Subject: Small robot arm for machine loading

Hello,

We run parts plants in several countries. People still stand at our small lathes and presses, putting parts in and taking them out. We want a compact six-axis robot arm for that work and would take 800 a year.

The arm carries 3 kg, gripper included, with its centre of mass up to 80 mm in front of the tool flange and 40 mm off its centre. The wrist centre must reach 630 mm from the base's turning axis, and the base must turn 150° each way. We need 160°/s from the three main axes and 330°/s from the wrist axes. It should return to a taught point within ±0.05 mm.

Our grippers fit ISO 9409-1-31.5-4-M5. Our stands have four M10 threads on a 180 mm square, between rails 240 mm apart that rise 100 mm above the stand. The arm may weigh 50 kg. Our control cabinet gives 200 V and 1 kVA, and its two cables end in size 10 B connectors with 42 contacts. The gripper needs two 4 mm air lines and ten signal wires, available near the elbow.

There is coolant mist and fine swarf, and loose cables get torn off, so nothing may hang outside the arm. After a two-week shutdown, with service work done in between, it must still know its position. If the controller fails, the base and shoulder must not swing past their range.

Our own fitters do the repairs, and we pay for every lost hour. They should be able to change any main joint's drive within a shift, without remaking cables.

We can pay about €14,000 per arm, without the cabinet. We assume you have what firms in your trade have: machining, sheet metal, grinding, painting and electrical assembly in house, and outside foundries, forges, moulders, gear makers and rubber and plastics suppliers.

Regards,
Head of Production Equipment

**Design reasoning**

**What the shoulder has to lift**

The hard case is the arm stretched out level. I estimate the links with their drives at 3.7 kg for the lower arm, 7.8 kg for the elbow, 4.2 kg for the forearm and 1.3 kg for the wrist. With links of 290 and 300 mm, the shoulder holds 9.81 × (3.7×0.145 + 7.8×0.29 + 4.2×0.49 + 1.3×0.62 + 3×0.76) = 78 N m. That one figure sets most of the layout.

I put the shoulder axis 100 mm ahead of the turning axis. If it stood on the turning axis, 630 mm of reach would need links 28 mm longer, and the shoulder would hold about 83 N m with no reach to spare. With the offset, the reach is 100 + 290 + √(300² + 85²) = 702 mm.

The lower arm stands on one side only. A fork round the shoulder would be stiffer, but it needs a second bearing and traps the drive. A one-sided arm unbolts from the drive's face, and the drive follows it out.

**Reducers and motors**

One arcminute of backlash at 702 mm is 0.20 mm, four times the allowed error. That rules out ordinary planetary gears, so every axis gets a strain wave reducer. I name the axes S (base), L (shoulder), U (elbow), R (forearm roll), B (wrist bend) and T (tool). Motor power assumes 70% gear efficiency.

- L: 78 N m against 87 rated, size 25. Size 20 gives 52 and fails. At 180°/s the motor delivers 78 × 3.14 / 0.7 = 350 W, so it is a 400 W motor.
- S: the same drive. The stretched arm has about 6 kg m², and the 217 N m peak brings it to 210°/s in about 0.1 s. The bearing sees about 100 N m of tilt at rest, and about 270 when L lifts the arm at its peak of 217. On sixteen M4 screws at Ø77 that is 4 × 270 / (16 × 0.077) = 877 N each. The bearing's moment rating has to be confirmed with its supplier.
- U: about 26 N m against 52, size 20. The size 17 used at R gives 18 and fails. At 225°/s it takes 146 W of 200.
- R: about 5.4 N m with the wrist bent square, against 18. Size 14 would give the torque, but its 6 mm bore passes no harness, so R is size 17.
- B: the same 5.4 N m against 8.6, size 14. At 330°/s it takes 44 W of 50.
- T: 3 × 9.81 × 0.04 = 1.2 N m against 5.2.

S, L, U and R are hollow cartridges. Each has a turned aluminium housing with a frameless motor, a brake, an encoder and the reducer, built and tested on the bench. S and L are identical, and all four share the end bell, brake, encoder and motor bearings. This serves the price, and it is what the fitters need: a cartridge slides out from its output side once the link is off. The 2 N m brake holds 2 × 121 = 242 N m at L.

The forearm axis lies 85 mm above the elbow axis because the two Ø82 motor barrels cross there. That leaves 3 mm between them.

**The wrist**

A motor in line with T would push the flange out by about 80 mm. B would then carry about 8 N m of its 8.6, and motor wires would cross the bend. So both 50 W wrist motors lie across the forearm and drive by toothed belts. T goes on through mitre gears on the B axis. Bending B therefore turns T slightly, which the controller has to correct. The flange sits 84 mm from the wrist centre.

**Castings**

The base doesn't load any motor, so I make it of cast iron, sand cast with a core. At 1,709 cm³ it weighs 12.3 kg. Aluminium would save 7.7 kg that the 50 kg limit doesn't ask for, and iron is the cheaper and stiffer choice. The moving links are A356 aluminium.

The turret, elbow housing and forearm have closed or crossing rooms, so they are sand cast. The lower arm and the covers are open shapes and go in gravity dies, which 800 a year can repay. Pressure dies cost far more, and the lower arm needs a sand core that wouldn't survive the injection.

That core leaves a 5 mm web between the lower arm's hubs. An open tray is soft in twist, and its cover sits on rubber and can't help. By thin-wall formulas, the closed box is more than ten times as stiff at the waist.

Flat covers are laser-cut sheet. Shafts and the tool flange are turned from C45.

**Stops**

At L, a lug on the lower arm meets a polyurethane block 1° past either end of travel. I estimate 34 J taken in 14 mm, so the peak is 2 × 34 / 0.014 = 4.9 kN. The lug is 22 × 28 mm at its root, 48 mm from the force: 4,900 × 48 / (28 × 22² / 6) = 104 MPa, where heat-treated A356 yields at about 185. A motor still driving at 217 N m would add 217 × 0.014 / 0.088 = 35 J, though, and the block stiffens as it gives. Lug and block must be sized for both before release.

A fixed stop at S would need a buffer on each side, and at 88 mm radius 23 mm of rubber costs about 15° each way. Instead, the turret's lug tips a loose Ø16 dowel in the base into one of two buffers. The buffers lie below the lug's path, so S keeps ±170°. At 210°/s the arm brings ½ × 6 × 3.67² = 40 J; the dowel, lug and buffers still have to be checked for it, with the motor still driving.

**Wires and hoses**

Everything runs through the hollow drives, in PTFE-lined bores of 19 mm (S and L), 17 mm (U) and 15 mm (R). The wires lie loose and greased, and are tied on both sides with the joint at mid-travel. The twist is about 710° per metre at S and 830° at R. The air hoses turn in rotary unions at both ends.

The harness is split at nine plug pairs in the turret and five in the elbow. Each harness has an end whose plugs pass its bores, so no one re-crimps anything to change a drive. Two lithium cells, each behind its own diode, keep the encoders counting. They are changed one after the other through their own lid beside the connectors.

**Order of assembly**

The S buffers and dowel go into the base. The turret, with its S and L cartridges, is bolted to the base from below. The lower arm follows, then the elbow with U and R, the roll flange, the forearm, the bench-built wrist, and the wrist motors with their belts. The harnesses are drawn in next, the zeros are set by pins and marks, and the covers close on NBR gaskets. Three M10 eyebolt threads take the slings.

**Check against the brief**

- Payload: holding it is met on rated torque, with L closest at 78 of 87 N m; the base bearing's moment in fast moves is to be confirmed.
- Reach 630 mm: met, 702. Base ±150°: met, ±170°.
- Speeds: met by rating, with 180°/s at L the slowest main axis, against 160, and 375°/s at R and B, against 330.
- ±0.05 mm: to be tested.
- Mass 50 kg: met, about 45 kg.
- Rails 240 mm apart: met, the base is 218 mm wide and the wider turret skirt starts above 100 mm.
- Tool flange and stand bolts: met, four M5 on Ø31.5 and four Ø12 holes on a 180 mm square. Air lines and signal wires: met, two 4 mm unions and a 12-pin socket at the elbow. Connectors: met in size and contacts; the buyer must say which cable has pins.
- 200 V: met. 1 kVA: to be tested. The motors add up to 1,300 W, so they can't all run at full rating together. The controller still has to be set to limit acceleration so that the arm draws no more than 1 kVA, which may slow moves that start several axes at once.
- Mist and swarf: to be tested. No cables outside the arm: met as far as the elbow; missed from there on, where the gripper's own lines run outside. They need a sleeve strapped close to the forearm, its slack for R, B and T still to be worked out.
- Two-week shutdown: 0.1 mA × 336 h = 34 mAh, little for a lithium cell; to be tested. An axis unplugged in service must be zeroed again, which misses the need. Before release each encoder must get a backup cell on a short lead that stays on it when the harness is unplugged, and room for both has to be found.
- Overrun at base and shoulder: stops fitted; their strength has to be worked out as above, then hits tested.
- Drive change within a shift: to be tested; no cable is remade.
- €14,000: not costed. Shared cartridges, the iron base and gravity dies serve it.

The weak spots stay open. U has no hard stop, and just past -80° the wrist meets the shoulder drum. Before release it needs a buffered stop at each end, sized for a hit at 225°/s, which may cost a few degrees of travel. R, B and T also rely on the controller. Robot cable is commonly rated for up to about 360° of twist per metre, so the screened pairs need a higher rating or a longer free length, and all wires a long test. The motor shafts' flats have only 0.04 mm of room in the wave generators, so some shafts may need selecting. The model doesn't yet have the sleeve for the gripper's lines, the encoders' backup cells or U's buffered stops.

design.py (build123d, millimetres) builds the pieces and their assembly, and ends with product, the parts list, where each made piece names the folder of its shop programs. Its other words: bodies: what moves as one, the first standing still; joins: how the copies of a body hold; joints: a tree, each at 0 in the pose drawn; couples: gears, screws, belts and cables; order: each copy with the way it comes from, and how far; show: about six seconds of the product at work; stands: false if it is held, hung or bolted down; mounted: what a wall, door or bench holds; yearly: how many are made in a year; spec: the ratings, loads, sizes and flows of such a product; drives: what moves each axis; tools: tool points with their payload; unit: two parts of one bought reducer or screw; harnesses: wires and cables with their ends, holds and runs, cut to length. Part 1 of 4:

FILE: design.py
"""It faces -x; its axes are S, L, U, R, B and T."""
from collections import defaultdict, namedtuple
from functools import cache
from math import acos, asin, atan2, cos, degrees, hypot, pi, radians, sin, sqrt, tan

from build123d import *


X, Y, Z = Vector(1, 0, 0), Vector(0, 1, 0), Vector(0, 0, 1)

# ---- Axes
SHOULDER_AHEAD, SHOULDER_HIGH, ARM_LENGTH, ELBOW_OFFSET, FOREARM_LENGTH, FLANGE_OUT = 100, 300, 290, 85, 300, 84
L_POSE, U_POSE, R_POSE, B_POSE = 29, -17, 3, -37
L_RANGE = (-150, 45)
ARM = Pos(-SHOULDER_AHEAD, 0, SHOULDER_HIGH) * Rot(0, L_POSE, 0)
ELBOW = ARM * Pos(0, 0, ARM_LENGTH) * Rot(0, U_POSE, 0)
FORE = ELBOW * Pos(-FOREARM_LENGTH, 0, ELBOW_OFFSET) * Rot(R_POSE, 0, 0)
WRIST = FORE * Rot(0, B_POSE, 0)
S_FACE, ARM_FACE, R_FACE = 115, -84, -103  # the reducers' output faces: z of S, y of L and U, x of R

# ---- Shop sizes
DRAFT, DIE_DRAFT, STOCK, PRINT = 1.5, 2, 2.5, 25  # degrees in sand and in a die; machining stock; length of core prints
FIT, EASY_FIT, PRESS, BOND, EDGE, LEAD_IN = 0.03, 0.08, 0.01, 0.04, 0.3, 0.5
PITCH = {3: 0.5, 4: 0.7, 5: 0.8, 6: 1, 8: 1.25, 10: 1.5, 12: 1.75}
CLEAR = {3: 3.4, 4: 4.5, 5: 5.5, 6: 6.6}
CAP_HEAD = {3: (5.5, 2.5), 4: (7, 3), 5: (8.5, 4), 6: (10, 5)}  # ISO 4762: head, key
BUTTON_HEAD = {3: (5.7, 1.65, 2), 4: (7.6, 2.2, 2.5), 6: (10.5, 3.3, 4)}  # ISO 7380: head, height, key
DRILL_POINT, SEAL_RAMP = 140, 30  # degrees; the ramp leads a lip seal onto its shaft
GASKET, GASKET_GAP = 1, 0.8


class Reducer(namedtuple("Reducer", "size ratio d length ring spline flex recess teeth screw outer inner bore flats grams")):
    """Hat-type strain wave gear with a crossed roller bearing; z = 0 is its output face. outer, inner: bolt circle and count."""


class Drive(namedtuple("Drive", "gear watts stack flange cup bolts screw screw_length gear_screw_length land tube outlet")):
    """A joint cartridge: hollow motor, brake and encoder behind a reducer. Grease goes in through its cap, in front of the teeth, and out behind them, at the angle outlet."""
    wall = property(lambda self: self.gear.length + 14)
    stator = property(lambda self: self.wall + WINDING + 2)
    end = property(lambda self: self.stator + self.stack + WINDING + 4)
    hub = property(lambda self: self.tube + 6)
    inlet = property(lambda self: polar((self.land + 8 + self.gear.recess) // 4, INLET_ANGLE))


# ---- Joint cartridges
SIZE_25 = Reducer(25, 120, 110, 34, 22, 85, 63, 68, 15, 4, (102, 12), (77, 16), 28.5, 27, 1310)
SIZE_20 = Reducer(20, 120, 90, 29, 20.5, 70, 51, 54, 13, 3, (84, 12), (62, 16), 27, 25, 810)
SIZE_17 = Reducer(17, 80, 80, 26.5, 19, 60, 43, 47, 12, 3, (74, 12), (54, 16), 25, 23, 570)
SIZE_14 = Reducer(14, 80, 70, 23.5, 16.5, 50, 36, 38, 11, 3, (64, 8), (44, 8), 6, 5, 410)
LARGE = Drive(SIZE_25, 400, 30, 144, 120, (132, 8), 5, 16, 30, 26, 22, 90)
MEDIUM = Drive(SIZE_20, 200, 16, 120, 98, (109, 16), 4, 14, 30, 24, 20, 270)
SMALL = Drive(SIZE_17, 200, 16, 110, 88, (99, 8), 4, 14, 25, 22, 18, 180)
FLANGE_FRONT, FLANGE_BACK, SPIGOT, CAP_HUB, TUBE_FRONT = 1, 11, 3, 12, 16
BARREL_D, STATOR_D, STATOR_BORE, ROTOR_BORE, WINDING = 82, 70, 44, 33, 7
SHRINK, STATOR_PIN = 0.09, 3  # the stator drops into its housing at 120 C, along a pin that clocks it, and stays 0.03 tight at 90 C
SHAFT_D, SEAL_LAND, SHAFT_FLATS, RING_SEAT = 30, 29.9, 28, 27  # the seal's land passes freely through the bearing
SHAFT_TIP, SHAFT_RAMP, SHAFT_GUIDE = -1.5, 1, 0.8  # the nose is bored so little over the tube that this guides the cap's seal onto the ramp
PRELOAD_GAP, PRELOAD_WASHER = 1, (37.5, 41.6, 1.2)
DOWEL_LENGTH, DOWEL, TIGHT, PULLER_GROOVE = {3: 8, 4: 10}, 4, 0.03, (1, -9, -7)  # groove: depth, from, to
GREASE_AT, GREASE_R, GREASE_THREAD, PIPE_D, SHORT_PIPE, LONG_PIPE = 5, 24, 5, 8, 10, 75
INLET_ANGLE, PIPE_HOLE, GREASE_SUMP, BANJO_STEM, BANJO_HEAD, BANJO_FACE = 45, 8.5, (11, 1.2), 16, 10, 7
MOTOR_BEARING, SMALL_BEARING, FORK_BEARING, T_BEARING = (30, 42, 7), (6, 13, 5), (25, 37, 7), (20, 36, 8)
MOTOR_SEAL, T_SEAL, FORK_SEAL, PIN_SEAL, SEAL_WIDTH = (30, 37), (25, 32), (25, 33), (6, 10, 2), 4
O_RING_AT, O_RING_CORD, O_GROOVE = 18, 1.5, (2, 1.15)  # groove: width, depth
BELL_SPIGOT, BELL_TOP, BRAKE_TOP, BOARD_AT, BELL_RIM, TUBE_END = 2, 8, 24, 31, 33, 40  # from the housing's end
BRAKE_D, DISC_AT, LEAD_AT, SOCKET_TOP = 70, 11, 30, 31
BOARD, BOARD_BORE, BOARD_FLAT, ENCODER_SOCKET, CODE_DISC = 1.6, 28, 21, 8, (RING_SEAT, 40, 5)
BUSH_GROOVE, LINER_WALL, LINER_PLAY = (0.45, 1.5, 2.8), 0.4, (0.2, 0.8)  # groove: depth, from and to behind the tube's end; play across and along, for the warm PTFE
SHORT_PILLAR, TALL_PILLAR = 7, 18
TIE_SHEET, TIE_WIDTH, TIE_SPAN, TIE_AHEAD, TIE_BACK, TIE_TONGUE, HOSE_TONGUE = 2, 8, 50, 14.5, 8, 15, -14
YOKE_AT, YOKE_BEND, YOKE_FOOT, YOKE_ARCH, YOKE_NECK, YOKE_TIE, YOKE_TOP, LOOP_AT = 8.5, 3, 9, 14, 27, 33, 41, 52

# ---- Base
FOOT, FOOT_HIGH, FOOT_BOLTS, BASE_R, BASE_TOP, BASE_WALL, BASE_MOUTH = 210, 20, 180, 109, 137, 6, 154
HATCH_D, HATCH_DEEP, HATCH_SHEET, HATCH_SCREWS = 176, 6, 2, (165, 6)
BOX_HALF, BOX_TOP, BOX_END, BOX_FULL, BOX_NECK, DECK = 97, 130, 212, 140, (60, 64), 12
FOOT_DOWELS, S_ZERO, ZERO_BOSS = [(69, -93), (69, 93)], 165, 7
PLATE, SOCKETS_Y, SOCKET_Z, SOCKET_CUT, SOCKET_SCREWS = 5, (54, -2), 75, (35, 60), (32, 83)  # bulkhead housing, size 10 B
AIR_INLETS, AIR_THREAD, FINE, FITTING_OUT = [(-72, 44), (-48, 44)], 10, 1, 20
INSERT_BACK, FITTING_BACK = 9, 12
BATTERY_AT, BATTERY_BOARD, BATTERY_HOLES, CELL_HOLDERS = (-52, 88), (56, 62), (48, 54), [(-9.5, 26), (9.5, 26)]
BATTERY_WINDOW, BATTERY_LID, BATTERY_LID_SCREWS = (37, 54), (48, 70), (28, 62)  # the two cells are changed one after the other, through a lid of their own
# Just past the range of S a lug of the turret meets a dowel, which rocks on its foot some 10 mm into one of two buffers
STOP_R, STOP_D, STOP_LENGTH, STOP_FOOT, STOP_BOSS, STOP_LUG = 88, 16, 80, 54, 124, 12  # fully tipped, the dowel stays 3 under the skirt
BUFFER_WIDE, BUFFER_LONG, BUFFER_HIGH, BUFFER_CORNER = 20, 23, 25, 6.5

# ---- Turret
SKIRT_R, SKIRT_LOW, SKIRT_RIM, SKIRT_TOP, TURRET_R, TURRET_WALL = 138, 141, 156, 174, 110, 7
ROOF_AT, ROOF_SLOPE, ROOF_PAD, ROOF_SHEET = 305, 22, 1, 2.5
FLANK_Y, FLANK_Z, FLANK_LEAN = -73, 285, 21
DRUM_R, DRUM_END, DRUM_COVER, DRUM_SCREWS = 73.5, 108, 50, 129
DRUM_MOUTH, RIM_BOSS = 63, (5.5, 14)  # the far rim is as wide as its gasket, with a boss (radius, depth) for each screw
LIFT_BLOCK, LIFT_FACE, PAD_FACE, SKIRT_LUG = (53, 244), -105, -103, 172
FAR_LIFT_FACE, FRONT_LIFT = 113, 80  # two more threads for eyebolts, so that three slings straddle the centre of mass
EYE_SEAT, EYE_THREAD, EYE_BOSS = (27, 3), (10, 19.5), (22, 27)  # diameter, depth: for eyebolts DIN 580 M10, collar 25 and shank 17, in blind bosses

# ---- Lower arm
ARM_LOW_R, ARM_TOP_R, ARM_WAIST, ARM_LOW_TAPER, ARM_TOP_TAPER = 59, 53, 44, 9.5, 6
ARM_BACK, ARM_FLOOR, ARM_RIM, ARM_COVER, ARM_WALL = -87, -96, -134, 10, 7
ARM_SCREWS = [(hand * x, z) for x, z in ((36, -37), (45, 39), (37, 99), (37, 180), (43, 264), (19, 332)) for hand in (-1, 1)]
ARM_WAYS = [90 + hand * a for a in (135, 80, 90, 90, 96, 24) for hand in (1, -1)]  # from each screw to the rim
ARM_TIES, ARM_BOX, ARM_WEB = (68, 120), (48, 249), (-115.5, -120.5)  # a web closes the section between the hubs
ARM_LUG, ARM_LUG_SIZE, ARM_LUG_TIP, STOP_RIB, OVERRUN = (-13, 88), (22, 28, 72), 94, (12, 66, 9), 1  # the stop of L, so many degrees past its range; the rear cover passes its tip
ARM_FEED = (26, 35, 6)  # a pad inside the floor, through which the L hub feeds the lug as it freezes: width, from z, height
BUMPER_AT, BUMPER, BUMPER_PLATE, BUMPER_SCREWS, BULGE = -39, (25, 50, 30), 2, [(0, -15), (0, 15)], 5  # takes an overrun of 34 J in 14 mm
EAR_OUT, EAR_R, EAR_FACES, EAR_PAD, EAR_PITCH = 72, 13, (-88, -97), (9, 2), 9

# ---- Elbow
NOSE_R, ELBOW_R, ELBOW_HALF, ELBOW_LOW, ELBOW_TOP, ELBOW_END, ELBOW_WALL = 55, 62, 56, -13, 144, 72, 5
REAR_COVER, REAR_TOP, REAR_SCREWS = 74, 127, [(-49, 109), (49, 109), (0, -5.5)]
FAR_FACE, FAR_COVER, FAR_SCREWS, FAR_MOUTH = 60, 40, 108, 52.5  # the rim is as wide as its gasket
NOSE_PAD, NOSE_COVER, MOUNTS, MOUNT_HALF, MOUNT_TOP = -57, 6, (-73, -13), 35, 155
NOSE_SEAM = (0.5, 5.5, 6.5)  # round the R cartridge's flange: depth, from, to
NOSE_SCREWS, NOSE_LIP_SCREWS = [(-73, 128), (-17, 128), (-73, 98), (-17, 98)], [(-73, 57), (-51, 57)]
USER_SOCKET, AIR_OUTLETS = (46, 72), [(46, 100), (24, 100)]
ELBOW_TIES = (13, ELBOW_OFFSET + TIE_AHEAD)

# ---- Forearm, from the wrist centre
FORK_R, FORK_GAP, FORK_ROOT, FORE_HIGH, FORE_SIDE, FORE_END, FORE_COVER = 40, 34, 73, 46.8, 45, 190, 14
FORE_ROOM, FORE_FLANGE, ROLL_FLANGE, SEAT = (82, 179, 41.6), 5, 7, 39
FORE_SCREWS = [(-33, 0), (57, 39), (57, -39), (180, 37), (180, -37)]
FORE_BEVEL, FORE_BEVEL_END = (13, 5), 67
FORK_FEED = 3.5  # more stock on the fork's root, through which the riser feeds the far cheek
ROLL_DOWEL, B_ZERO = 49.5, (0, 31)
B_DOWEL, SLIP_PIN = 16, 2.98  # length, diameter: pushed in by hand, it stands out through the B carrier, so that it can be drawn and the wrist slid out of the fork
ROLL_SCREWS = [(y, z) for y in (-8, 8) for z in (-50.5, 50.5)]
FORE_TIE, FORE_TIE_FACE, FORE_POST = 163, 5, 9  # the posts for the motor plates and the tie are at most twice as thick as the wall

# ---- Wrist drives
BELT_PITCH, BELT_LENGTH, BELT_WIDTH, BELT_AT, PULLEY_TEETH, T_PULLEY_TEETH = 3, 285, 6, 46.5, 24, 30  # HTD 3M
PULLEY_D, PULLEY_LENGTH, PULLEY_FLANGE, GROOVE_D, GROOVE_DEEP, PULLEY_SCREW = {PULLEY_TEETH: 22.2, T_PULLEY_TEETH: 27.9}, 9, 1.8, 1.9, 1.3, 5
MOTOR_SIDE, MOTOR_LENGTH, MOTOR_PILOT, MOTOR_BOLTS, MOTOR_Z, MOTOR_SHEET = 40, 80, 30, 46, 20.5, 3
BELT_SPAN = (BELT_LENGTH - PULLEY_TEETH * BELT_PITCH) / 2
MOTOR_X = sqrt(BELT_SPAN ** 2 - MOTOR_Z ** 2)
PLATE_SLOTS, MOTOR_SOCKETS = [(-26.5, 0), (37, -3), (37, 12)], (-48, -70)
PIN_D, PIN_FLAT, PIN_FLAT_LENGTH, PIN_RAMP, CARRIER_END, CARRIER_FLANGE, CARRIER_BORE, SEALED_BORE = 6, 2.5, 8, 0.75, 44.5, 52, 11, 9
MITRE_MODULE, MITRE_TEETH, MITRE_FACE, MITRE_BACK, MITRE_SCREW, MITRE_SHIM = 0.8, 20, 3.5, 16.5, 13, 0.5
PIN_END = CARRIER_END + PULLEY_LENGTH
B_SHAFT, T_SHAFT = PIN_END - (FORK_GAP - SIZE_14.teeth - 1), 46

# ---- Wrist, outward from its centre
WRIST_R, WRIST_HALF, NECK_D, NECK_END, COLLAR_END, NOSE_D, NOSE_END = 39, 33.5, 66, 48, 57, 62, 77
T_SPLINE_D, T_SPLINE_AT, T_SPLINE_R, T_BEARING_AT, T_SLEEVE, T_FLANGE_CIRCLE, T_PILOT = 50, 45, 22, 60, 18, 13.5, (8, 5)
DIAMOND, DIAMOND_FLATS = 2.98, (2.6, 4.6)  # the heads of the flange dowels: across their lands, and the diagonals of their four flats
WRIST_SCREWS = [(y, z) for y in (-7, 7) for z in (-27.6, 27.6)]
TOOL_D, TOOL_RECESS, TOOL_CIRCLE, TOOL_HEAD, TOOL_THREAD = 40, 20, 31.5, 11, 7.5  # ISO 9409-1-31.5-4-M5; all five holes are blind
RETAINER, RETAINER_SCREWS, RETAINER_NIP = (32, 48, 2.5), (42.5, 6), 0.1  # clamps the flange bearing's outer ring
# Grease goes in under the nose (T) and in the B carrier, passes each wave generator and the mitre gears, and leaves by the wide port on the barrel
WRIST_PORT, WRIST_PLUG = 5, 8
NOSE_PORT, T_PASSAGE, T_WINDOW, B_PORT, B_PLUG = 53.5, (8, 15), (12, 17.5), 15.5, 4  # passage and window: diameter, and how far under the axis

# ---- Earth screws, one on each link that holds motor wires
PLATE_EARTH, BASE_EARTH, TURRET_EARTH, ARM_EARTH, ELBOW_EARTH, FORE_EARTH = (77, 50), (50, -44), (20, -39), (-25, 216), (-43, 40), (77.5, -25)
LOCK_WASHER, EARTH_LUG, EARTH_THREAD = (4.3, 8, 0.5), 0.8, 6.5


# ======== Features

def ring(d, count, start=0.0, centre=(0, 0)):
    return [polar(d / 2, start + 360 * k / count, centre) for k in range(count)]


def polar(r, angle, centre=(0, 0)):
    return centre[0] + r * cos(radians(angle)), centre[1] + r * sin(radians(angle))


def bolts(circle, centre=(0, 0)):
    """A bolt circle (diameter, count) that straddles its axes."""
    return ring(*circle, 180 / circle[1], centre)


def grid(wide, high, centre=(0, 0)):
    return [(centre[0] + a * wide / 2, centre[1] + b * high / 2) for a, b in ((-1, -1), (1, -1), (1, 1), (-1, 1))]


def on_x(x, points):
    return [Vector(x, y, z) for y, z in points]


def on_y(y, points):
    return [Vector(x, y, z) for x, z in points]


def on_z(z, points):
    return [Vector(x, y, z) for x, y in points]


def side(y):
    """The plane at y on which points read (x, z); heights on it run toward -y."""
    return Plane.XZ.offset(-y)


def oblong(x0, x1, y0, y1, r=0):
    return [(x0, y0, r), (x1, y0, r), (x1, y1, r), (x0, y1, r)]


def disc(centre, r):
    return oblong(centre[0] - r, centre[0] + r, centre[1] - r, centre[1] + r, r)


def bends(corners):
    """For each corner (x, y, radius) of an anticlockwise outline: its place, the ways in and out, and its radius."""
    places = [Vector(x, y) for x, y, _ in corners]
    return [(p, (p - places[k - 1]).normalized(), (places[(k + 1) % len(places)] - p).normalized(), corners[k][2]) for k, p in enumerate(places)]


def inset(corners, by):
    moved = []
    for p, way_in, way_out, r in bends(corners):
        p += Z.cross(way_in + way_out) * (by / (1 + way_in.dot(way_out)))
        moved.append((p.X, p.Y, r and max(r - (by if way_in.cross(way_out).Z > 0 else -by), 1)))
    return moved


def outline(corners, plane=Plane.XY):
    """The face inside corners (x, y, radius)."""
    arcs, edges = [], []
    for p, way_in, way_out, r in bends(corners):
        reach = r and r * tan(acos(way_in.dot(way_out)) / 2)
        arcs.append((p - way_in * reach, way_in, p + way_out * reach))
    for k, (start, way, end) in enumerate(arcs):
        if (start - arcs[k - 1][2]).length > 1e-5:
            edges.append(Edge.make_line(arcs[k - 1][2], start))
        if (end - start).length > 1e-5:
            edges.append(Edge.make_tangent_arc(start, way, end))
    return plane * Face(Wire(edges))


def prism(corners, plane, height, mode=Mode.ADD):
    extrude(outline(corners, plane), height, dir=plane.z_dir, mode=mode)


def drafted(corners, plane, *heights, draft=DRAFT, edge=0):
    """A body that narrows from the plane to each height, with a radius on its far edges."""
    levels = [outline(inset(corners, abs(h) * tan(radians(draft))), plane.offset(h)) for h in sorted((0, *heights))]
    with BuildPart() as body:
        loft(levels, ruled=True)
        for h in heights if edge else ():
            fillet(body.faces().sort_by(Axis(plane.origin, plane.z_dir * h))[-1].edges(), edge)
    return body.part


def spin(corners, plane=Plane.XY, mode=Mode.ADD):
    """Revolves corners (r, z) or (r, z, radius) about the plane's normal."""
    section = outline([(*c, 0)[:3] for c in corners], Plane(plane.origin, plane.x_dir, -plane.y_dir))
    revolve(section, Axis(plane.origin, plane.z_dir), mode=mode)


def rod(d, z0, z1, at=((0, 0),), mode=Mode.ADD):
    with Locations(*on_z((z0 + z1) / 2, at)):
        Cylinder(d / 2, z1 - z0, mode=mode)


def block(x0, x1, y0, y1, z0, z1, mode=Mode.ADD):
    prism(oblong(x0, x1, y0, y1), Plane.XY.offset(z0), z1 - z0, mode)


def hexagon(flats, z0, z1, mode=Mode.ADD):
    prism([(*p, 0) for p in ring(flats / cos(pi / 6), 6)], Plane.XY.offset(z0), z1 - z0, mode)


def face_off(point, out):
    """Takes away all that lies beyond the point."""
    split(bisect_by=Plane(point, z_dir=out), keep=Keep.BOTTOM)


class Turned(namedtuple("Turned", "start outside inside edge ramps", defaults=((), EDGE, {}))):
    """A round piece from z = start, as steps (diameter, to z) outside and inside; its outer corners are chamfered. ramps: the height of a seal's lead-in, by the z at which it starts."""

    def line(self, inside=False):
        steps, way, points, z = self.inside if inside else self.outside, -1 if inside else 1, [], self.start
        for k, (d, end) in enumerate(steps):
            drops = [way * (d - steps[j][0]) / 2 if 0 <= j < len(steps) else d for j in (k - 1, k + 1)]
            first, last = (min(self.edge, drop) if drop > 0 and d else 0 for drop in drops)
            ramp = 0 if inside else self.ramps.get(z, 0)
            points += [(d / 2 - way * (ramp or first), z), (d / 2, z + (ramp / tan(radians(SEAL_RAMP)) or first)), (d / 2, end - last), (d / 2 - way * last, end)]
            z = end
        return [p for k, p in enumerate(points) if not k or hypot(p[0] - points[k - 1][0], p[1] - points[k - 1][1]) > 1e-6]

    def section(self):
        return self.line() + (self.line(True) or [(0, self.start), (0, self.outside[-1][1])])[::-1]


def sleeve(bore, d, z0, z1, edge=EDGE):
    spin(Turned(z0, [(d, z1)], [(bore, z1)], edge).section())


class Holes(namedtuple("Holes", "kind d depth at out fine", defaults=(None,))):
    """Like holes that open at the points toward out. kind: drill, tap, ream, spot or sink (flat floor, milled or drilled) or seat (a fit, with a lead-in)."""
    pitch = property(lambda self: self.fine or PITCH.get(self.d, 0))
    drill_d = property(lambda self: self.d - {"tap": self.pitch, "ream": 0.2}.get(self.kind, 0))
    drill_depth = property(lambda self: self.depth + {"tap": 2 * self.pitch, "ream": 1}.get(self.kind, 0))
    tip = property(lambda self: self.drill_depth + self.drill_d / 2 / tan(radians(DRILL_POINT / 2)))

    def section(self):
        r, pilot = self.d / 2, self.drill_d / 2
        mouth = [(r + LEAD_IN, 0), (r, -LEAD_IN)] if self.kind == "seat" else [(r, 0)]
        floor = [(0, -self.depth)] if self.kind in ("spot", "sink", "seat") else [(0, -self.tip)]
        core = [(pilot, -self.depth), (pilot, -self.drill_depth)] if pilot < r else []
        return [(0, 0), *mouth, (r, -self.depth), *core, *floor]


def drill(*sets):
    for holes in sets:
        tool = Solid.revolve(outline([(*c, 0) for c in holes.section()], Plane.XZ), 360, Axis.Z)
        add([Plane(p, z_dir=holes.out) * tool for p in holes.at], mode=Mode.SUBTRACT)


Pocket = namedtuple("Pocket", "corners floor rise")  # milled down to the plane floor from the height rise


def mill(*pockets):
    for pocket in pockets:
        prism(*pocket, Mode.SUBTRACT)


def flat(corners, thickness, holes=(), windows=()):
    """A piece cut from sheet; holes: (diameter, places)."""
    with BuildPart() as sheet:
        prism(corners, Plane.XY, thickness)
        for window in windows:
            prism(window, Plane.XY, thickness, Mode.SUBTRACT)
        for d, places in holes:
            rod(d, 0, thickness, places, Mode.SUBTRACT)
    return sheet.part


def radial(r, angle, z):
    """The place at that radius, angle and height, with its z pointing outward."""
    return Rot(0, 0, angle) * Pos(r, 0, z) * Rot(0, 90, 0)


def hole_at(kind, d, depth, place):
    return Holes(kind, d, depth, [place.position], Plane(place).z_dir)


def grease_way(place, depth, d=GREASE_THREAD):
    """A drilled passage with a thread in its mouth."""
    thread = hole_at("tap", d, d + 2, place)
    return [hole_at("drill", thread.drill_d, depth, place), thread]


def grease_outlet(drive, place=Location(), out=0):
    return place * radial(drive.cup / 2 + out, drive.outlet, drive.gear.length + GREASE_AT)


def grease_inlet(drive, place=Location()):
    """On the back of the cap, with its x pointing away from the axis."""
    return place * Pos(*drive.inlet, 0.2 - SPIGOT) * Rot(180, 0, -INLET_ANGLE)


BANJO_PORT = radial(BANJO_FACE, 0, BANJO_STEM + BANJO_HEAD / 2)


def pipe_hole(drive, place, reach):
    """What a casting has for a cartridge's outlet pipe; reach: how far its outside lies from the cup."""
    return hole_at("drill", PIPE_D + 0.2, min(reach, 26), grease_outlet(drive, place, reach))


def flange_dowel(drive):
    """Clocks a cartridge in its casting; the free half of its hole takes the pin that finds the joint's zero."""
    return -drive.bolts[0] / 2, 0


def output_dowel(gear):
    return gear.inner[0] / 2, 0


def cartridge_seat(drive, place, depth):
    """What a casting has for a cartridge at that place: a bore for its cup, a ring of threads and a dowel's hole."""
    face = Plane(place).offset(FLANGE_BACK)
    screws = [face.from_local_coords(p) for p in bolts(drive.bolts)]
    return [Holes("seat", drive.cup, depth, [face.origin], -face.z_dir), Holes("tap", drive.screw, 2.5 * drive.screw + 0.5, screws, -face.z_dir),
            Holes("ream", DOWEL, DOWEL_LENGTH[DOWEL] / 2, [face.from_local_coords(flange_dowel(drive))], -face.z_dir)]


def output_seat(drive, place, thickness):
    """What a link has for a reducer's output: a recess and a bore for the cap, a ring of holes, a dowel's hole and the grease inlet's."""
    face, gear = Plane(place), drive.gear
    return [Holes("seat", gear.recess, SPIGOT, [face.origin], face.z_dir),
            Holes("spot", drive.hub + 1, thickness, [face.offset(-SPIGOT).origin], face.z_dir),
            Holes("drill", PIPE_HOLE, thickness, [face.offset(-SPIGOT).from_local_coords(drive.inlet)], face.z_dir),
            Holes("drill", CLEAR[gear.screw], thickness + 1, [face.from_local_coords(p) for p in bolts(gear.inner)], face.z_dir),
            Holes("ream", gear.screw, DOWEL_LENGTH[gear.screw] / 2 + 0.5, [face.from_local_coords(output_dowel(gear))], face.z_dir)]


# ======== Base

CENTRE = [(0, 0)]
S_DRIVE = Pos(0, 0, S_FACE) * Rot(0, 0, 45)
DECK_LOW, BASE_PARTING = S_FACE - DECK, FOOT_HIGH - 1
BOX_TAPER = (BOX_TOP - FOOT_HIGH) * tan(radians(DRAFT))
BOX_SECTION = [(-BOX_HALF, FOOT_HIGH, 0), (BOX_HALF, FOOT_HIGH, 0), (BOX_HALF - BOX_TAPER, BOX_TOP, 5), (BOX_TAPER - BOX_HALF, BOX_TOP, 5)]
PLATE_OUTLINE = [(y, z, 5) for y, z, _ in BOX_SECTION]
BOX_MOUTH = oblong(-83, 83, FOOT_HIGH + 10, BOX_TOP - 9, 6)
PLATE_SCREWS = [(y, z) for y in (-89, 89) for z in (30, 75, 120)]
BASE_TIE = 62
FOOT_HOLES = grid(FOOT_BOLTS, FOOT_BOLTS)
BASE_TIE_HOLES = Holes("tap", 3, 7, on_z(DECK_LOW, [(BASE_TIE, y * TIE_SPAN / 2) for y in (-1, 1)]), -Z)
BASE_EARTH_HOLE = Holes("tap", 4, EARTH_THREAD, on_z(DECK_LOW, [BASE_EARTH]), -Z)
S_INLET = grease_inlet(LARGE, S_DRIVE) * BANJO_PORT  # piped out through the far wall
BASE_PIPE_HOLE = hole_at("drill", PIPE_HOLE, 10, S_INLET * Pos(0, 0, LONG_PIPE + 1))
DECK_SEAT = Holes("spot", 150, 4, on_z(DECK_LOW - 4, CENTRE), -Z)
FOOT_SEATS = Holes("spot", 22, 1.5, on_z(FOOT_HIGH, FOOT_HOLES), Z)
BUFFER_FLOOR, BUFFER_END = STOP_BOSS - BUFFER_HIGH, STOP_D / 2 + BUFFER_LONG - 0.3
STOP_POCKETS = [Pocket([(*p, BUFFER_CORNER) for p in grid(BUFFER_WIDE, 2 * BUFFER_END, (-STOP_R, 0))], Plane.XY.offset(BUFFER_FLOOR), BASE_TOP - BUFFER_FLOOR),
                Pocket([(*p, BUFFER_CORNER) for p in grid(STOP_D + 3, 2 * STOP_D, (-STOP_R, 0))], Plane.XY.offset(BUFFER_FLOOR - 9), 9)]
STOP_SOCKET = Holes("sink", STOP_D + 1.5, 7, on_z(STOP_FOOT + 7, [(-STOP_R, 0)]), Z)
BASE_HOLES = [
    Holes("spot", LARGE.flange + 3, STOP_BOSS - S_FACE, on_z(STOP_BOSS, CENTRE), Z),
    *output_seat(LARGE, S_DRIVE, DECK),
    Holes("ream", 5, ZERO_BOSS, on_z(BOX_TOP + ZERO_BOSS, [(S_ZERO, 0)]), Z),
    Holes("drill", 12, FOOT_HIGH, on_z(0, FOOT_HOLES), -Z),
    Holes("spot", HATCH_D, HATCH_DEEP, on_z(0, CENTRE), -Z),
    Holes("tap", 4, 9.5, on_z(HATCH_DEEP, bolts(HATCH_SCREWS)), -Z),
    Holes("ream", 8, FOOT_HIGH + 0.5, on_z(0, FOOT_DOWELS), -Z),
    Holes("tap", 4, 10, on_x(BOX_END, PLATE_SCREWS), X)]


def box_plan(end):
    """The connector box narrows toward the drum and leaves the foot's rear bolts free."""
    half = [(BOX_NECK[0], -BOX_NECK[1], 0), (BOX_FULL, -BOX_HALF, 40), (end, -BOX_HALF, 0)]
    return half + [(x, -y, r) for x, y, r in half[::-1]]


@cache
def base_casting():
    parting = Plane.XY.offset(BASE_PARTING)
    with BuildPart() as well:
        add(drafted(disc((0, 0), 100), Plane.XY.offset(BASE_TOP + STOCK), S_FACE - BASE_TOP, edge=3))
        add(drafted(oblong(-BASE_R - 10, STOCK - LARGE.flange / 2, -BUFFER_END - 13, BUFFER_END + 13, 6), Plane.XY.offset(S_FACE), STOP_BOSS - S_FACE), mode=Mode.SUBTRACT)
    with BuildPart() as base:
        add(drafted(box_plan(BOX_END + 5.5), parting, -1, BOX_TOP - BASE_PARTING))
        fillet(base.faces().sort_by(Axis.Z)[-1].edges().filter_by(Axis.Y, reverse=True), 5)
        add(drafted(disc((0, 0), BASE_R), parting, -BASE_PARTING - STOCK, BASE_TOP + STOCK - BASE_PARTING))
        fillet([e for e in base.edges().filter_by_position(Axis.X, 30, BASE_R + 1) if e.geom_type != GeomType.LINE and e.bounding_box().max.Z > FOOT_HIGH and e.length < 300], 4)
        add(drafted(oblong(-FOOT / 2, FOOT / 2, -FOOT / 2, FOOT / 2, 8), parting, -BASE_PARTING - STOCK, FOOT_HIGH - BASE_PARTING))
        add(drafted(disc((S_ZERO + 3, 0), 11), Plane.XY.offset(BOX_TOP - 1), ZERO_BOSS + STOCK + 1))
        add(well.part, mode=Mode.SUBTRACT)
        add(drafted(inset(STOP_POCKETS[0].corners, STOCK), Plane.XY.offset(STOP_BOSS), STOCK - BUFFER_HIGH, edge=3), mode=Mode.SUBTRACT)
    return base.part


@cache
def base_core():
    floor, mouth = FOOT_HIGH + BASE_WALL, BASE_MOUTH / 2
    with BuildPart() as core:
        add(drafted([(x, y, r or 8) for x, y, r in inset(box_plan(BOX_END - 7), BASE_WALL)], Plane.XY.offset(floor), BOX_TOP - BASE_WALL - floor, edge=4))
        rod(2 * BASE_R - 4, DECK_LOW - STOCK, BASE_TOP, mode=Mode.SUBTRACT)
        spin([(0, -PRINT), (mouth - 1, -PRINT), (mouth, 14, 3), (BASE_R - 21, 14), (BASE_R - BASE_WALL, floor + 2, 4),
              (BASE_R - BASE_WALL - 2, DECK_LOW + 2, 4), (76, DECK_LOW + 2), (72, DECK_LOW - 2), (0, DECK_LOW - 2)])
        prism(oblong(-BASE_R - 12, 12 - STOP_R, -BUFFER_END - 8, BUFFER_END + 8, 10), Plane.XY.offset(BUFFER_FLOOR - 7), BUFFER_HIGH, Mode.SUBTRACT)
        prism(oblong(-BASE_R - 12, 12 - STOP_R, -17, 17, 10), Plane.XY.offset(STOP_FOOT - 7), 14, Mode.SUBTRACT)
        prism(BOX_MOUTH, Plane.YZ.offset(BOX_END - 20), 20 + PRINT)
    return core.part


def make_base():
    with BuildPart() as base:
        add(base_casting())
        add(base_core(), mode=Mode.SUBTRACT)
        face_off((0, 0, 0), -Z)
        face_off(Z * BASE_TOP, Z)
        face_off(X * BOX_END, X)
        mill(*STOP_POCKETS)
        drill(*BASE_HOLES, STOP_SOCKET, FOOT_SEATS, DECK_SEAT, BASE_TIE_HOLES, BASE_EARTH_HOLE, BASE_PIPE_HOLE)
    return base.part


def make_base_cover():
    return flat(disc((0, 0), HATCH_D / 2 - 0.5), HATCH_SHEET, [(CLEAR[4], bolts(HATCH_SCREWS))])


SOCKET_HOLES = [p for y in SOCKETS_Y for p in grid(*SOCKET_SCREWS, (y, SOCKET_Z))]
PLATE_THREADS = [Holes("tap", 3, PLATE + 1.5, on_z(PLATE, grid(*BATTERY_HOLES, BATTERY_AT) + grid(*BATTERY_LID_SCREWS, BATTERY_AT)), Z),
                 Holes("tap", 4, PLATE + 2, on_z(PLATE, [*SOCKET_HOLES, PLATE_EARTH]), Z), Holes("tap", AIR_THREAD, PLATE + 2.5, on_z(PLATE, AIR_INLETS), Z, FINE)]
BATTERY_LID_OUTLINE = [(*p, 4) for p in grid(*BATTERY_LID)]


def make_battery_cover():
    return flat(BATTERY_LID_OUTLINE, HATCH_SHEET, [(CLEAR[3], grid(*BATTERY_LID_SCREWS))])


def connector_plate_blank():
    windows = [[(*p, 2) for p in corners] for corners in (*(grid(*SOCKET_CUT, (y, SOCKET_Z)) for y in SOCKETS_Y), grid(*BATTERY_WINDOW, BATTERY_AT))]
    return flat(PLATE_OUTLINE, PLATE, [(CLEAR[4], PLATE_SCREWS)], windows)


def make_connector_plate():
    with BuildPart() as plate:
        add(connector_plate_blank())
        drill(*PLATE_THREADS)
    return plate.part


# ======== Turret

SHOULDER = (-SHOULDER_AHEAD, SHOULDER_HIGH)
L_DRIVE = Plane(on_y(ARM_FACE, [SHOULDER])[0], -X, Y).location
DRUM = Plane(on_y(0, [SHOULDER])[0], X, Y)
DRIVE_SEAT = ARM_FACE + FLANGE_BACK
ROOF = Plane(Pos(0, 0, ROOF_AT) * Rot(0, ROOF_SLOPE, 0))
ROOF_SEAT = ROOF.offset(ROOF_PAD)
ROOF_OUTLINE = [(-15, -58, 8), (55, -70, 12), (99, -36, 70), (99, 36, 70), (55, 70, 12), (-15, 58, 8)]
ROOF_WINDOW = [(-6, -44, 12), (50, -54, 12), (87, -27, 50), (87, 27, 50), (50, 54, 12), (-6, 44, 12)]
ROOF_SCREWS = [(-9, -50), (53, -62), (53, 62), (-9, 50)]
TURRET_PADS, MARK_PAD, DRUM_PLUGS = (22, 54), (-78, 201), [(-SHOULDER_AHEAD, 43), (-SHOULDER_AHEAD, 75)]
DRUM_TOP = SHOULDER_HIGH + DRUM_R
TURRET_JIG_HOLES = [pipe_hole(LARGE, S_DRIVE, SKIRT_R - LARGE.cup / 2), pipe_hole(LARGE, L_DRIVE, DRUM_R - LARGE.cup / 2)]
LIFT_SEATS = [Plane(on_y(LIFT_FACE + 1.5, [LIFT_BLOCK])[0], X, -Y), Plane(on_y(FAR_LIFT_FACE - 1.5, [LIFT_BLOCK])[0], X, Y), Plane(DRUM.location * radial(DRUM_R - 4.5, 180, FRONT_LIFT))]
LIFT_SPOTS = [hole_at("sink", *EYE_SEAT, seat.offset(EYE_SEAT[1]).location) for seat in LIFT_SEATS]
ROOF_POCKET = Pocket([(x, y, max(r, 11)) for x, y, r in inset(ROOF_OUTLINE, -2.5)], ROOF_SEAT, 6)
TURRET_EARTH_HOLE = Holes("tap", 4, 10, [ROOF_SEAT.offset(-6).from_local_coords(TURRET_EARTH)], ROOF.z_dir)
TURRET_HOLES = [
    Holes("spot", 16, 6, [ROOF_SEAT.from_local_coords(TURRET_EARTH)], ROOF.z_dir), TURRET_EARTH_HOLE,
    *cartridge_seat(LARGE, S_DRIVE, 25),
    Holes("drill", 5, 18, on_z(SKIRT_LOW, [(S_ZERO - x, 0) for x in (10, 20)]), -Z),
    Holes("ream", 5, 16, on_z(SKIRT_LOW, [(S_ZERO, 0)]), -Z),
    Holes("spot", LARGE.flange + 3, 26, on_y(DRIVE_SEAT - 26, [SHOULDER]), -Y),
    *cartridge_seat(LARGE, L_DRIVE, 21),
    *LIFT_SPOTS, *(hole_at("tap", *EYE_THREAD, seat.location) for seat in LIFT_SEATS),
    Holes("tap", 4, 5, on_y(PAD_FACE, [(TURRET_PADS[0], 245), *((x, 207) for x in TURRET_PADS)]), -Y),
    Holes("tap", 5, 6, on_y(-85, [(MARK_PAD[0], MARK_PAD[1] + z) for z in (-5, 5)]), -Y),
    Holes("spot", 2 * DRUM_R, 3, on_y(DRUM_END + 3, [SHOULDER]), Y),
    Holes("tap", 4, 10, on_y(DRUM_END, ring(DRUM_SCREWS, 4, 0, SHOULDER)), Y),
    Holes("spot", 15, 4, on_z(DRUM_TOP, DRUM_PLUGS), Z),
    Holes("tap", 6, 9.5, on_z(DRUM_TOP - 4, DRUM_PLUGS), Z),  # blind, for the user's cable guide
    Holes("tap", 4, 8, [ROOF_SEAT.from_local_coords(p) for p in ROOF_SCREWS], ROOF.z_dir)]


def roof(height):
    """Cuts the sloping top, with draft to both sides."""
    eaves = height - 150 * tan(radians(DRAFT))
    prism([(0, height, 0), (150, eaves, 0), (150, 150, 0), (-150, 150, 0), (-150, eaves, 0)], Plane(ROOF.origin - ROOF.x_dir * 150, Y, ROOF.x_dir), 300, Mode.SUBTRACT)


def flank(wall):
    """Cuts the leaning flat that the lower arm swings past."""
    low, high = ((FLANK_Y + wall + (z - FLANK_Z) * tan(radians(FLANK_LEAN)), z, 0) for z in (SKIRT_TOP + 9, 370))
    prism([low, high, (-150, high[1], 0), (-150, low[1], 0)], Plane.YZ.offset(-150), 300, Mode.SUBTRACT)


# Two ribs on the drum carry the bumpers that the lower arm's lug meets; the front one stands in a niche
STOP_RIBS = {way: Pos(DRUM.origin) * Rot(0, end + way * OVERRUN, 0) * Pos(ARM_LUG[0] + way * (ARM_LUG_SIZE[0] / 2 + BUMPER[2] + ARM_BACK * tan(radians(DIE_DRAFT))), 0, ARM_LUG[1])
             for way, end in zip((-1, 1), L_RANGE)}
BUMPER_SEATS = [face * Rot(0, 0, way * DIE_DRAFT) * Pos(0, BUMPER_AT, 0) * Rot(0, -way * 90, 0) for way, face in STOP_RIBS.items()]
BUMPER_THREADS = [hole_at("tap", 4, 7.5, seat * Pos(*p)) for seat in BUMPER_SEATS for p in BUMPER_SCREWS]


def stop_rib(way):
    """The rear one is a wedge, which stays clear of the turret's cover."""
    thick, high, tip = STOP_RIB
    top = BUMPER[0] / 2 + 1
    rib = oblong(-thick - 3, 4, top - high, top, 3) if way < 0 else [(0, top - high, 3), (tip + high * tan(radians(L_RANGE[1] - ROOF_SLOPE)), top - high, 3), (tip, top, 3), (0, top, 3)]
    return drafted(rib, Plane(STOP_RIBS[way] * side(0).location), BUMPER[1] / 2 - BUMPER_AT, -6, draft=DIE_DRAFT)


def bumper_niche(wall=0):
    """Room for the front bumper to bulge, and for the lug to follow it."""
    floor, half = BUMPER_AT + BUMPER[1] / 2 + BULGE + wall, BUMPER[0] / 2 + BULGE + wall
    seat = floor * tan(radians(DIE_DRAFT)) - (wall and STOP_RIB[0])
    return drafted(oblong(seat, 2 * BUMPER[2], -half, half, 3 + wall), Plane(STOP_RIBS[-1] * side(floor).location), BUMPER[1] + 4 * BULGE + wall, draft=-DIE_DRAFT)

@cache
def turret_casting():
    lean, foot = tan(radians(DRAFT)), S_FACE + FLANGE_BACK
    with BuildPart() as pad:
        prism(ROOF_OUTLINE, ROOF.offset(-6), 12)
        roof(ROOF_PAD + STOCK + 1)
    with BuildPart() as turret:
        spin([(0, foot), (SKIRT_R, foot), (SKIRT_R, SKIRT_RIM + 2, 9), (TURRET_R + 2, SKIRT_TOP, 16), (TURRET_R - 3, 360), (0, 360)])
        add(drafted(oblong(-150, 150, SKIRT_LOW - 2.5, 400), side(0), -150, 150, draft=1.1), mode=Mode.INTERSECT)
        rod(LARGE.flange, foot - 5, SKIRT_LOW)
        add(drafted(oblong(-150, 150, foot - 3.5, 400), side(0), -150, 150, draft=1.1), mode=Mode.INTERSECT)
        roof(0)
        flank(0)
        fillet([e for e in turret.edges() if e.bounding_box().min.Z > 250 and e.bounding_box().size.Y > 1], 4)
        add(pad.part)
        add(stop_rib(-1))
        add(bumper_niche(), mode=Mode.SUBTRACT)
        near, far = DRIVE_SEAT - STOCK, DRUM_END + STOCK
        spin([(0, near), (DRUM_R + near * lean, near), (DRUM_R, 0), (DRUM_R - far * lean, far), (0, far)], DRUM)
        x, z = LIFT_BLOCK
        loft([outline(oblong(x - 17, x + 17, z - 15, z + 22, 3), side(LIFT_FACE)), outline(oblong(x - 19, x + 19, z - 17, z + 32, 3), side(-68))], ruled=True)
        for x in TURRET_PADS:
            add(drafted(oblong(x - 9, x + 9, 198, 254, 9), side(-75), -PAD_FACE - 75))
        add(drafted(oblong(MARK_PAD[0] - 7, MARK_PAD[0] + 7, MARK_PAD[1] - 12, MARK_PAD[1] + 12, 7), side(-65), 20))
        fillet(turret.edges(Select.NEW), 2)
        spin([(0, 75), (14, 75), (13, FAR_LIFT_FACE), (0, FAR_LIFT_FACE)], Plane(on_y(0, [LIFT_BLOCK])[0], X, Y))
        add(stop_rib(1))
        add(drafted(oblong(LARGE.cup / 2, STOP_R + 9, foot - STOCK, SKIRT_RIM), side(0), -STOP_LUG / 2, STOP_LUG / 2))
        lug = [(SKIRT_R - 20, -52, 0), (SKIRT_LUG, -10, 6), (SKIRT_LUG + 1, 0, 0), (SKIRT_LUG, 10, 6), (SKIRT_R - 20, 52, 0)]
        add(drafted(oblong(100, 190, SKIRT_LOW + 1, SKIRT_RIM - 1), side(0), -60, 60) & Solid.extrude(outline(lug), Z * SKIRT_TOP))
    return turret.part


def rim_bosses(circle, face):
    """Takes out of a core the bosses for a round cover's four screws, with their stock beyond the face."""
    r, deep = RIM_BOSS
    for screw in zip(ring(circle, 4), range(0, 360, 90)):
        prism(boss(*screw, r, 9), face.offset(-deep), deep + STOCK, Mode.SUBTRACT)


@cache
def turret_core():
    inside, cored, bore = TURRET_R - TURRET_WALL, LARGE.cup / 2 - STOCK, DRUM_R - TURRET_WALL
    with BuildPart() as core:
        spin([(0, S_FACE - PRINT), (cored, S_FACE - PRINT + 3), (cored, SKIRT_LOW + 8), (SKIRT_R - 3, SKIRT_LOW + 8, 3), (inside + 2, SKIRT_TOP - 4, 16), (inside - 3, 360), (0, 360)])
        face_off(ROOF.offset(-12).origin, ROOF.z_dir)
        flank(TURRET_WALL + 2)
        add(bumper_niche(TURRET_WALL), mode=Mode.SUBTRACT)
        spin([(0, -120), (DRUM_R + 7, -120), (DRUM_R + 7, DRIVE_SEAT + 19, 4), (0, DRIVE_SEAT + 19)], DRUM, Mode.SUBTRACT)
        spin([(0, DRIVE_SEAT - PRINT), (cored - 1.2, DRIVE_SEAT - PRINT), (cored, DRIVE_SEAT + 19), (bore - 0.5, DRIVE_SEAT + 19), (bore, 0),
              (DRUM_MOUTH, DRUM_END), (DRUM_MOUTH - 1, DRUM_END + PRINT), (0, DRUM_END + PRINT)], DRUM)
        rim_bosses(DRUM_SCREWS, DRUM.offset(DRUM_END))
        prism(ROOF_WINDOW, ROOF.offset(-14), 14 + PRINT)
        prism(disc((TURRET_EARTH[0], TURRET_EARTH[1] - 6), 11), ROOF.offset(-13), 11, Mode.SUBTRACT)
        prism(oblong(-SHOULDER_AHEAD - 8, 8 - SHOULDER_AHEAD, DRUM_PLUGS[0][1] - 8, DRUM_PLUGS[1][1] + 8, 8), Plane.XY.offset(DRUM_TOP), -19, Mode.SUBTRACT)
        for seat in LIFT_SEATS:
            prism(disc((0, 0), EYE_BOSS[0] / 2), seat, -EYE_BOSS[1], Mode.SUBTRACT)
    return core.part


def make_turret():
    with BuildPart() as turret:
        add(turret_casting())
        add(turret_core(), mode=Mode.SUBTRACT)
        face_off(Z * (S_FACE + FLANGE_BACK), -Z)
        mill(ROOF_POCKET)
        drill(*TURRET_HOLES, *TURRET_JIG_HOLES, *BUMPER_THREADS)
    return turret.part


def make_turret_cover():
    return flat(ROOF_OUTLINE, ROOF_SHEET, [(CLEAR[4], ROOF_SCREWS)])


# ======== Cast covers: each lies with its rim on z = 0

COVER_WALL, COVER_SEAT = 4, 5
COVER_PARTING = Plane.XY.offset(-STOCK)


def cover_holes(places, seat=COVER_SEAT, screw=4):
    return [Holes("spot", 2 * screw + 1, 1, on_z(seat + 1, places), Z), Holes("drill", CLEAR[screw], seat + 0.3, on_z(0, places), -Z)]


def machined_cover(casting, holes):
    with BuildPart() as cover:
        add(casting)
        face_off((0, 0, 0), -Z)
        drill(*holes)
    return cover.part


def flute(place, way, height, r, seat=COVER_SEAT):
    """The channel in a cover's wall down which a screw goes; it opens toward the angle way."""
    floor = Plane(Pos(*place, seat + 1) * Rot(0, 0, way))
    return drafted(oblong(-r, 30, -r, r, r), floor, height, draft=-DIE_DRAFT)


def boss(place, way, r, reach=30):
    """The outline of the metal round a screw, which runs into the wall toward the angle way."""
    return [(*polar(hypot(x, y), way + degrees(atan2(y, x)), place), corner) for x, y, corner in oblong(-r, reach, -r, r, r)]


def hollow(corners, bosses, plane, height, edge):
    """The drafted room inside a shell, rounded into its bosses and its floor."""
    inward = Axis(plane.origin, plane.z_dir * height)
    with BuildPart() as room:
        add(drafted(corners, plane, height, draft=DIE_DRAFT))
        add([drafted(b, plane, 1.1 * height, draft=-DIE_DRAFT) for b in bosses], mode=Mode.SUBTRACT)
        mouth = room.faces().sort_by(inward)[0].outer_wire().order_edges()
        sharp = [a @ 1 for a, b in zip(mouth, [*mouth[1:], mouth[0]]) if (a % 1).dot(b % 0) < 0.99]
        fillet([e for e in room.edges() if abs((e % 0.5).dot(plane.z_dir)) > 0.5 and any((e @ end - p).length < 0.01 for p in sharp for end in (0, 1))], edge + 1)
        fillet(room.faces().sort_by(inward)[-1].edges(), edge)
    return room.part


def round_cover_casting(r, height, circle):
    screws = list(zip(ring(circle, 4), range(0, 360, 90)))
    with BuildPart() as cover:
        add(drafted(disc((0, 0), r), COVER_PARTING, height + STOCK, draft=DIE_DRAFT, edge=8))
        add(hollow(disc((0, 0), r - COVER_WALL - 1), [boss(*screw, 10) for screw in screws], COVER_PARTING, height + STOCK - COVER_WALL, 3), mode=Mode.SUBTRACT)
        add([flute(*screw, height, 5.5) for screw in screws], mode=Mode.SUBTRACT)
    return cover.part


SHOULDER_COVER_R, ELBOW_COVER_R = DRUM_R - 2.5, ELBOW_R - 1.5
SHOULDER_COVER_HOLES = cover_holes(ring(DRUM_SCREWS, 4))
ELBOW_COVER_HOLES = cover_holes(ring(FAR_SCREWS, 4))


def shoulder_cover_casting():
    return round_cover_casting(SHOULDER_COVER_R, DRUM_COVER, DRUM_SCREWS)


def make_shoulder_cover():
    return machined_cover(shoulder_cover_casting(), SHOULDER_COVER_HOLES)


def elbow_cover_casting():
    return round_cover_casting(ELBOW_COVER_R, FAR_COVER, FAR_SCREWS)


def make_elbow_cover():
    return machined_cover(elbow_cover_casting(), ELBOW_COVER_HOLES)


def flat_cover_casting(corners, height, screws, ways, rim, edge, seat=COVER_SEAT, bevels=()):
    with BuildPart() as room:
        add(hollow(inset(corners, rim), [boss(*screw, 11) for screw in zip(screws, ways)], COVER_PARTING, height + STOCK - COVER_WALL + 0.5, 2))
        for bevel in bevels:
            add(Pos(1, 0, -COVER_WALL) * bevel, mode=Mode.SUBTRACT)
    with BuildPart() as cover:
        add(drafted(corners, COVER_PARTING, height + STOCK, draft=3, edge=edge))
        add([room.part, *bevels], mode=Mode.SUBTRACT)
        add([flute(place, way, height, 7.5, seat) for place, way in zip(screws, ways)], mode=Mode.SUBTRACT)
    return cover.part


# ======== Lower arm: the shoulder axis is its origin, the elbow lies up z

def arm_end(r, taper):
    """The corner that rounds an end of the arm, and how far from that end's axis the waist begins."""
    return r * tan(radians(45 + taper / 2)), (r - ARM_WAIST * cos(radians(taper))) / sin(radians(taper))


(LOW_CORNER, LOW_WAIST), (TOP_CORNER, TOP_WAIST) = arm_end(ARM_LOW_R, ARM_LOW_TAPER), arm_end(ARM_TOP_R, ARM_TOP_TAPER)
ARM_HALF = [(LOW_CORNER, -ARM_LOW_R, ARM_LOW_R), (ARM_WAIST, LOW_WAIST, 200), (ARM_WAIST, ARM_LENGTH - TOP_WAIST, 200), (TOP_CORNER, ARM_LENGTH + ARM_TOP_R, ARM_TOP_R)]
ARM_OUTLINE = ARM_HALF + [(-x, z, r) for x, z, r in ARM_HALF[::-1]]
ARM_HUBS = ((LARGE, 0, 12), (MEDIUM, ARM_LENGTH, 10))  # drive, place, thickness
ARM_PADS, HUB_SPOT = ARM_WEB[1] - 3.5, 14 + ARM_FEED[2]  # the seats of the hubs' screws are milled down through the feed pad
ARM_TIE_HOLES = [(x * TIE_SPAN / 2, z) for z in ARM_TIES for x in (-1, 1)]
ARM_EARTH_HOLE = Holes("tap", 4, 10, on_y(ARM_PADS, [ARM_EARTH]), -Y)
ARM_MARKS = [Holes("drill", 2, 1.5, [Vector(r, ARM_FLOOR, z)], X) for r, z in ((ARM_LOW_R, 0), (ARM_TOP_R, ARM_LENGTH))]  # beside the zero pins of L and U
ARM_HOLES = [
    *(Holes("spot", drive.gear.spline + 20, STOCK, on_y(ARM_FACE + STOCK, [(0, z)]), Y) for drive, z, _ in ARM_HUBS),
    *(holes for drive, z, thick in ARM_HUBS for holes in output_seat(drive, Plane((0, ARM_FACE, z), -X, Y).location, thick)),
    *(Holes("spot", drive.gear.spline + 2, HUB_SPOT - thick, on_y(ARM_FACE - HUB_SPOT, [(0, z)]), -Y) for drive, z, thick in ARM_HUBS),
    Holes("spot", 16, 2, on_y(ARM_PADS - 2, [*ARM_TIE_HOLES, ARM_EARTH]), -Y),
    Holes("tap", 3, 9.5, on_y(ARM_PADS, ARM_TIE_HOLES), -Y), ARM_EARTH_HOLE,
    Holes("tap", 5, 13, on_y(EAR_FACES[0], [(0, ARM_LENGTH + EAR_OUT + z * EAR_PITCH / 2) for z in (-1, 1)]), Y),
    Holes("tap", 4, 10, on_y(ARM_RIM, ARM_SCREWS), -Y)]
ARM_COVER_HOLES = cover_holes(ARM_SCREWS)


@cache
def arm_room():
    rim, floor, (wide, start, high) = ARM_RIM - STOCK, ARM_FLOOR - 1.5, ARM_FEED
    with BuildPart() as room:
        add(hollow(inset(ARM_OUTLINE, ARM_WALL), [boss(*screw, 6) for screw in zip(ARM_SCREWS, ARM_WAYS)], side(rim), rim - floor, 3))
        add(drafted(oblong(ARM_LUG[0] - wide / 2, ARM_LUG[0] + wide / 2, start, ARM_LUG[1], 6), side(floor), high, draft=10, edge=2), mode=Mode.SUBTRACT)
    return room.part


def lower_arm_core():
    """The sand under the web; it runs on into both hubs, where the die holds it."""
    with BuildPart() as core:
        add(arm_room())
        block(-ARM_LOW_R, ARM_LOW_R, ARM_WEB[0], ARM_BACK, ARM_BOX[0] - PRINT, ARM_BOX[1] + PRINT, Mode.INTERSECT)
    return core.part


def ear_outline():
    """The ear above the U hub, without its pad."""
    r = ARM_TOP_R - 3
    lean = degrees(asin((r - EAR_R) / EAR_OUT))
    return [(*polar(r, lean, (0, ARM_LENGTH)), 0), (0, ARM_LENGTH + r / sin(radians(lean)), EAR_R), (*polar(r, 180 - lean, (0, ARM_LENGTH)), 0)]


@cache
def lower_arm_casting():
    rim = ARM_RIM - STOCK
    with BuildPart() as room:
        add(arm_room())
        add(drafted(oblong(-ARM_LOW_R, ARM_LOW_R, *ARM_BOX), side(ARM_WEB[0]), ARM_WEB[0] - ARM_WEB[1], draft=10), mode=Mode.SUBTRACT)
        add([drafted(boss(p, 180 * (p[0] < 0), 6.5), side(ARM_WEB[1]), 5, draft=10) for p in (*ARM_TIE_HOLES, ARM_EARTH)], mode=Mode.SUBTRACT)
    with BuildPart() as arm:
        add(drafted(ARM_OUTLINE, side(rim), rim - ARM_BACK, edge=5))
        add(drafted(ear_outline(), side(EAR_FACES[1]), EAR_FACES[1] - EAR_FACES[0], draft=DIE_DRAFT))
        half, top = EAR_PAD[0], ARM_LENGTH + EAR_OUT + EAR_R - 2
        prism([(-half - 2, top - 36, 0), (half + 2, top - 36, 0), (half, top, half), (-half, top, half)], side(EAR_FACES[1]), EAR_PAD[1])
        add(room.part, mode=Mode.SUBTRACT)
        root, long = [(*p, 3) for p in grid(*ARM_LUG_SIZE[:2], ARM_LUG)], ARM_LUG_SIZE[2]
        tip = [(x, min(z, ARM_LUG_TIP), 3) for x, z, _ in inset(root, long * tan(radians(DIE_DRAFT)))]
        loft([outline(root, side(ARM_BACK)), outline(tip, side(ARM_BACK + long))], ruled=True)
        back = arm.faces().filter_by(Plane.XZ).filter_by_position(Axis.Y, ARM_BACK - 0.1, ARM_BACK + 0.1)[0]
        fillet(back.inner_wires()[0].edges(), 2.5)
        for drive, z, _ in ARM_HUBS:
            add(drafted(disc((0, z), drive.gear.spline / 2 + 9), side(ARM_BACK), ARM_BACK - ARM_FACE - STOCK, draft=10))
    return arm.part


def make_lower_arm():
    with BuildPart() as arm:
        add(lower_arm_casting())
        face_off(Y * ARM_RIM, -Y)
        drill(*ARM_HOLES, *ARM_MARKS)
    return arm.part


def lower_arm_cover_casting():
    return flat_cover_casting(ARM_OUTLINE, ARM_COVER, ARM_SCREWS, ARM_WAYS, ARM_WALL, 3.5)


def make_lower_arm_cover():
    return machined_cover(lower_arm_cover_casting(), ARM_COVER_HOLES)


# ======== Elbow: the U axis is its origin

U_DRIVE = Plane(Y * ARM_FACE, -X, Y).location
R_DRIVE = Plane((R_FACE, 0, ELBOW_OFFSET), -Y, X).location
NOSE = Plane(Z * ELBOW_OFFSET, -Z, X)
NOSE_FRONT = R_FACE + FLANGE_BACK
NOSE_OUTLINE = [(-80, 51, 6), (-47, 51, 6), (-10, 90, 6), (-10, 135, 6), (-80, 135, 6)]
NOSE_WINDOW = [(-66, 68, 7), (-46, 68, 7), (-25, 92, 7), (-25, 121, 7), (-66, 121, 7)]
TOP_BOSS = (55, -28)
GUSSET, GUSSET_HALF, GUSSET_SWEEP = [(-88, 46), (-58, -14), (-30, 46)], 24, 9
GUSSET_PLUG = Plane(((GUSSET[0][0] + GUSSET[1][0] + GUSSET_SWEEP) / 2, -GUSSET_HALF / 2, (GUSSET[0][1] + GUSSET[1][1]) / 2),
                    z_dir=Vector(GUSSET[1][0] - GUSSET[0][0], 0, GUSSET[1][1] - GUSSET[0][1]).cross(Vector(GUSSET_SWEEP, -GUSSET_HALF, 0))).location
ELBOW_JIG_HOLES = [pipe_hole(MEDIUM, U_DRIVE, ELBOW_R - MEDIUM.cup / 2), pipe_hole(SMALL, R_DRIVE, NOSE_R - SMALL.cup / 2), hole_at("tap", 6, 9.5, GUSSET_PLUG)]
ELBOW_TIE_HOLES = [(y * TIE_SPAN / 2, z) for z in ELBOW_TIES for y in (-1, 1)]
ELBOW_POCKETS = [Pocket(inset(NOSE_OUTLINE, -1.5), side(NOSE_PAD), 9), Pocket(NOSE_WINDOW, side(-32), -NOSE_PAD - 32)]
ELBOW_EARTH_HOLE = Holes("tap", 4, EARTH_THREAD, on_x(ELBOW_END, [ELBOW_EARTH]), X)
ELBOW_HOLES = [
    *cartridge_seat(MEDIUM, U_DRIVE, 19), *cartridge_seat(SMALL, R_DRIVE, 17),
    Holes("tap", 3, 7, on_y(NOSE_PAD, NOSE_SCREWS + NOSE_LIP_SCREWS), -Y),
    Holes("tap", 4, 5, on_y(-62, [(-2, 70), (9, 74)]), -Y),
    Holes("tap", 4, 10, on_y(FAR_FACE, ring(FAR_SCREWS, 4)), Y),
    Holes("spot", 20, 1.5, on_y(ELBOW_HALF, [USER_SOCKET, *AIR_OUTLETS]), Y),
    Holes("tap", 12, 9, on_y(ELBOW_HALF - 1.5, [USER_SOCKET]), Y, FINE),
    Holes("tap", AIR_THREAD, 9, on_y(ELBOW_HALF - 1.5, AIR_OUTLETS), Y, FINE),
    Holes("tap", 3, 5, on_y(-ELBOW_HALF, [(NOSE_FRONT + 4.5, ELBOW_OFFSET)]), -Y),
    Holes("tap", 3, 7, on_x(ELBOW_END, ELBOW_TIE_HOLES), X),
    Holes("tap", 4, 10, on_x(ELBOW_END, REAR_SCREWS), X), ELBOW_EARTH_HOLE,
    Holes("tap", 5, 9, on_z(MOUNT_TOP, [(x, y * (MOUNT_HALF - 9)) for x in MOUNTS for y in (-1, 1)]), Z)]


def elbow_section(top=ELBOW_TOP, low=ELBOW_LOW, half=ELBOW_HALF):
    """The rear of the elbow, seen along the forearm."""
    fall = half * tan(radians(DRAFT))
    right = [(half - 17, low + fall, 12), (half, low + 12, 12), (half, top - fall, 28)]
    return [(0, low, 0), *right, (0, top, 0), *((-y, z, r) for y, z, r in right[::-1])]
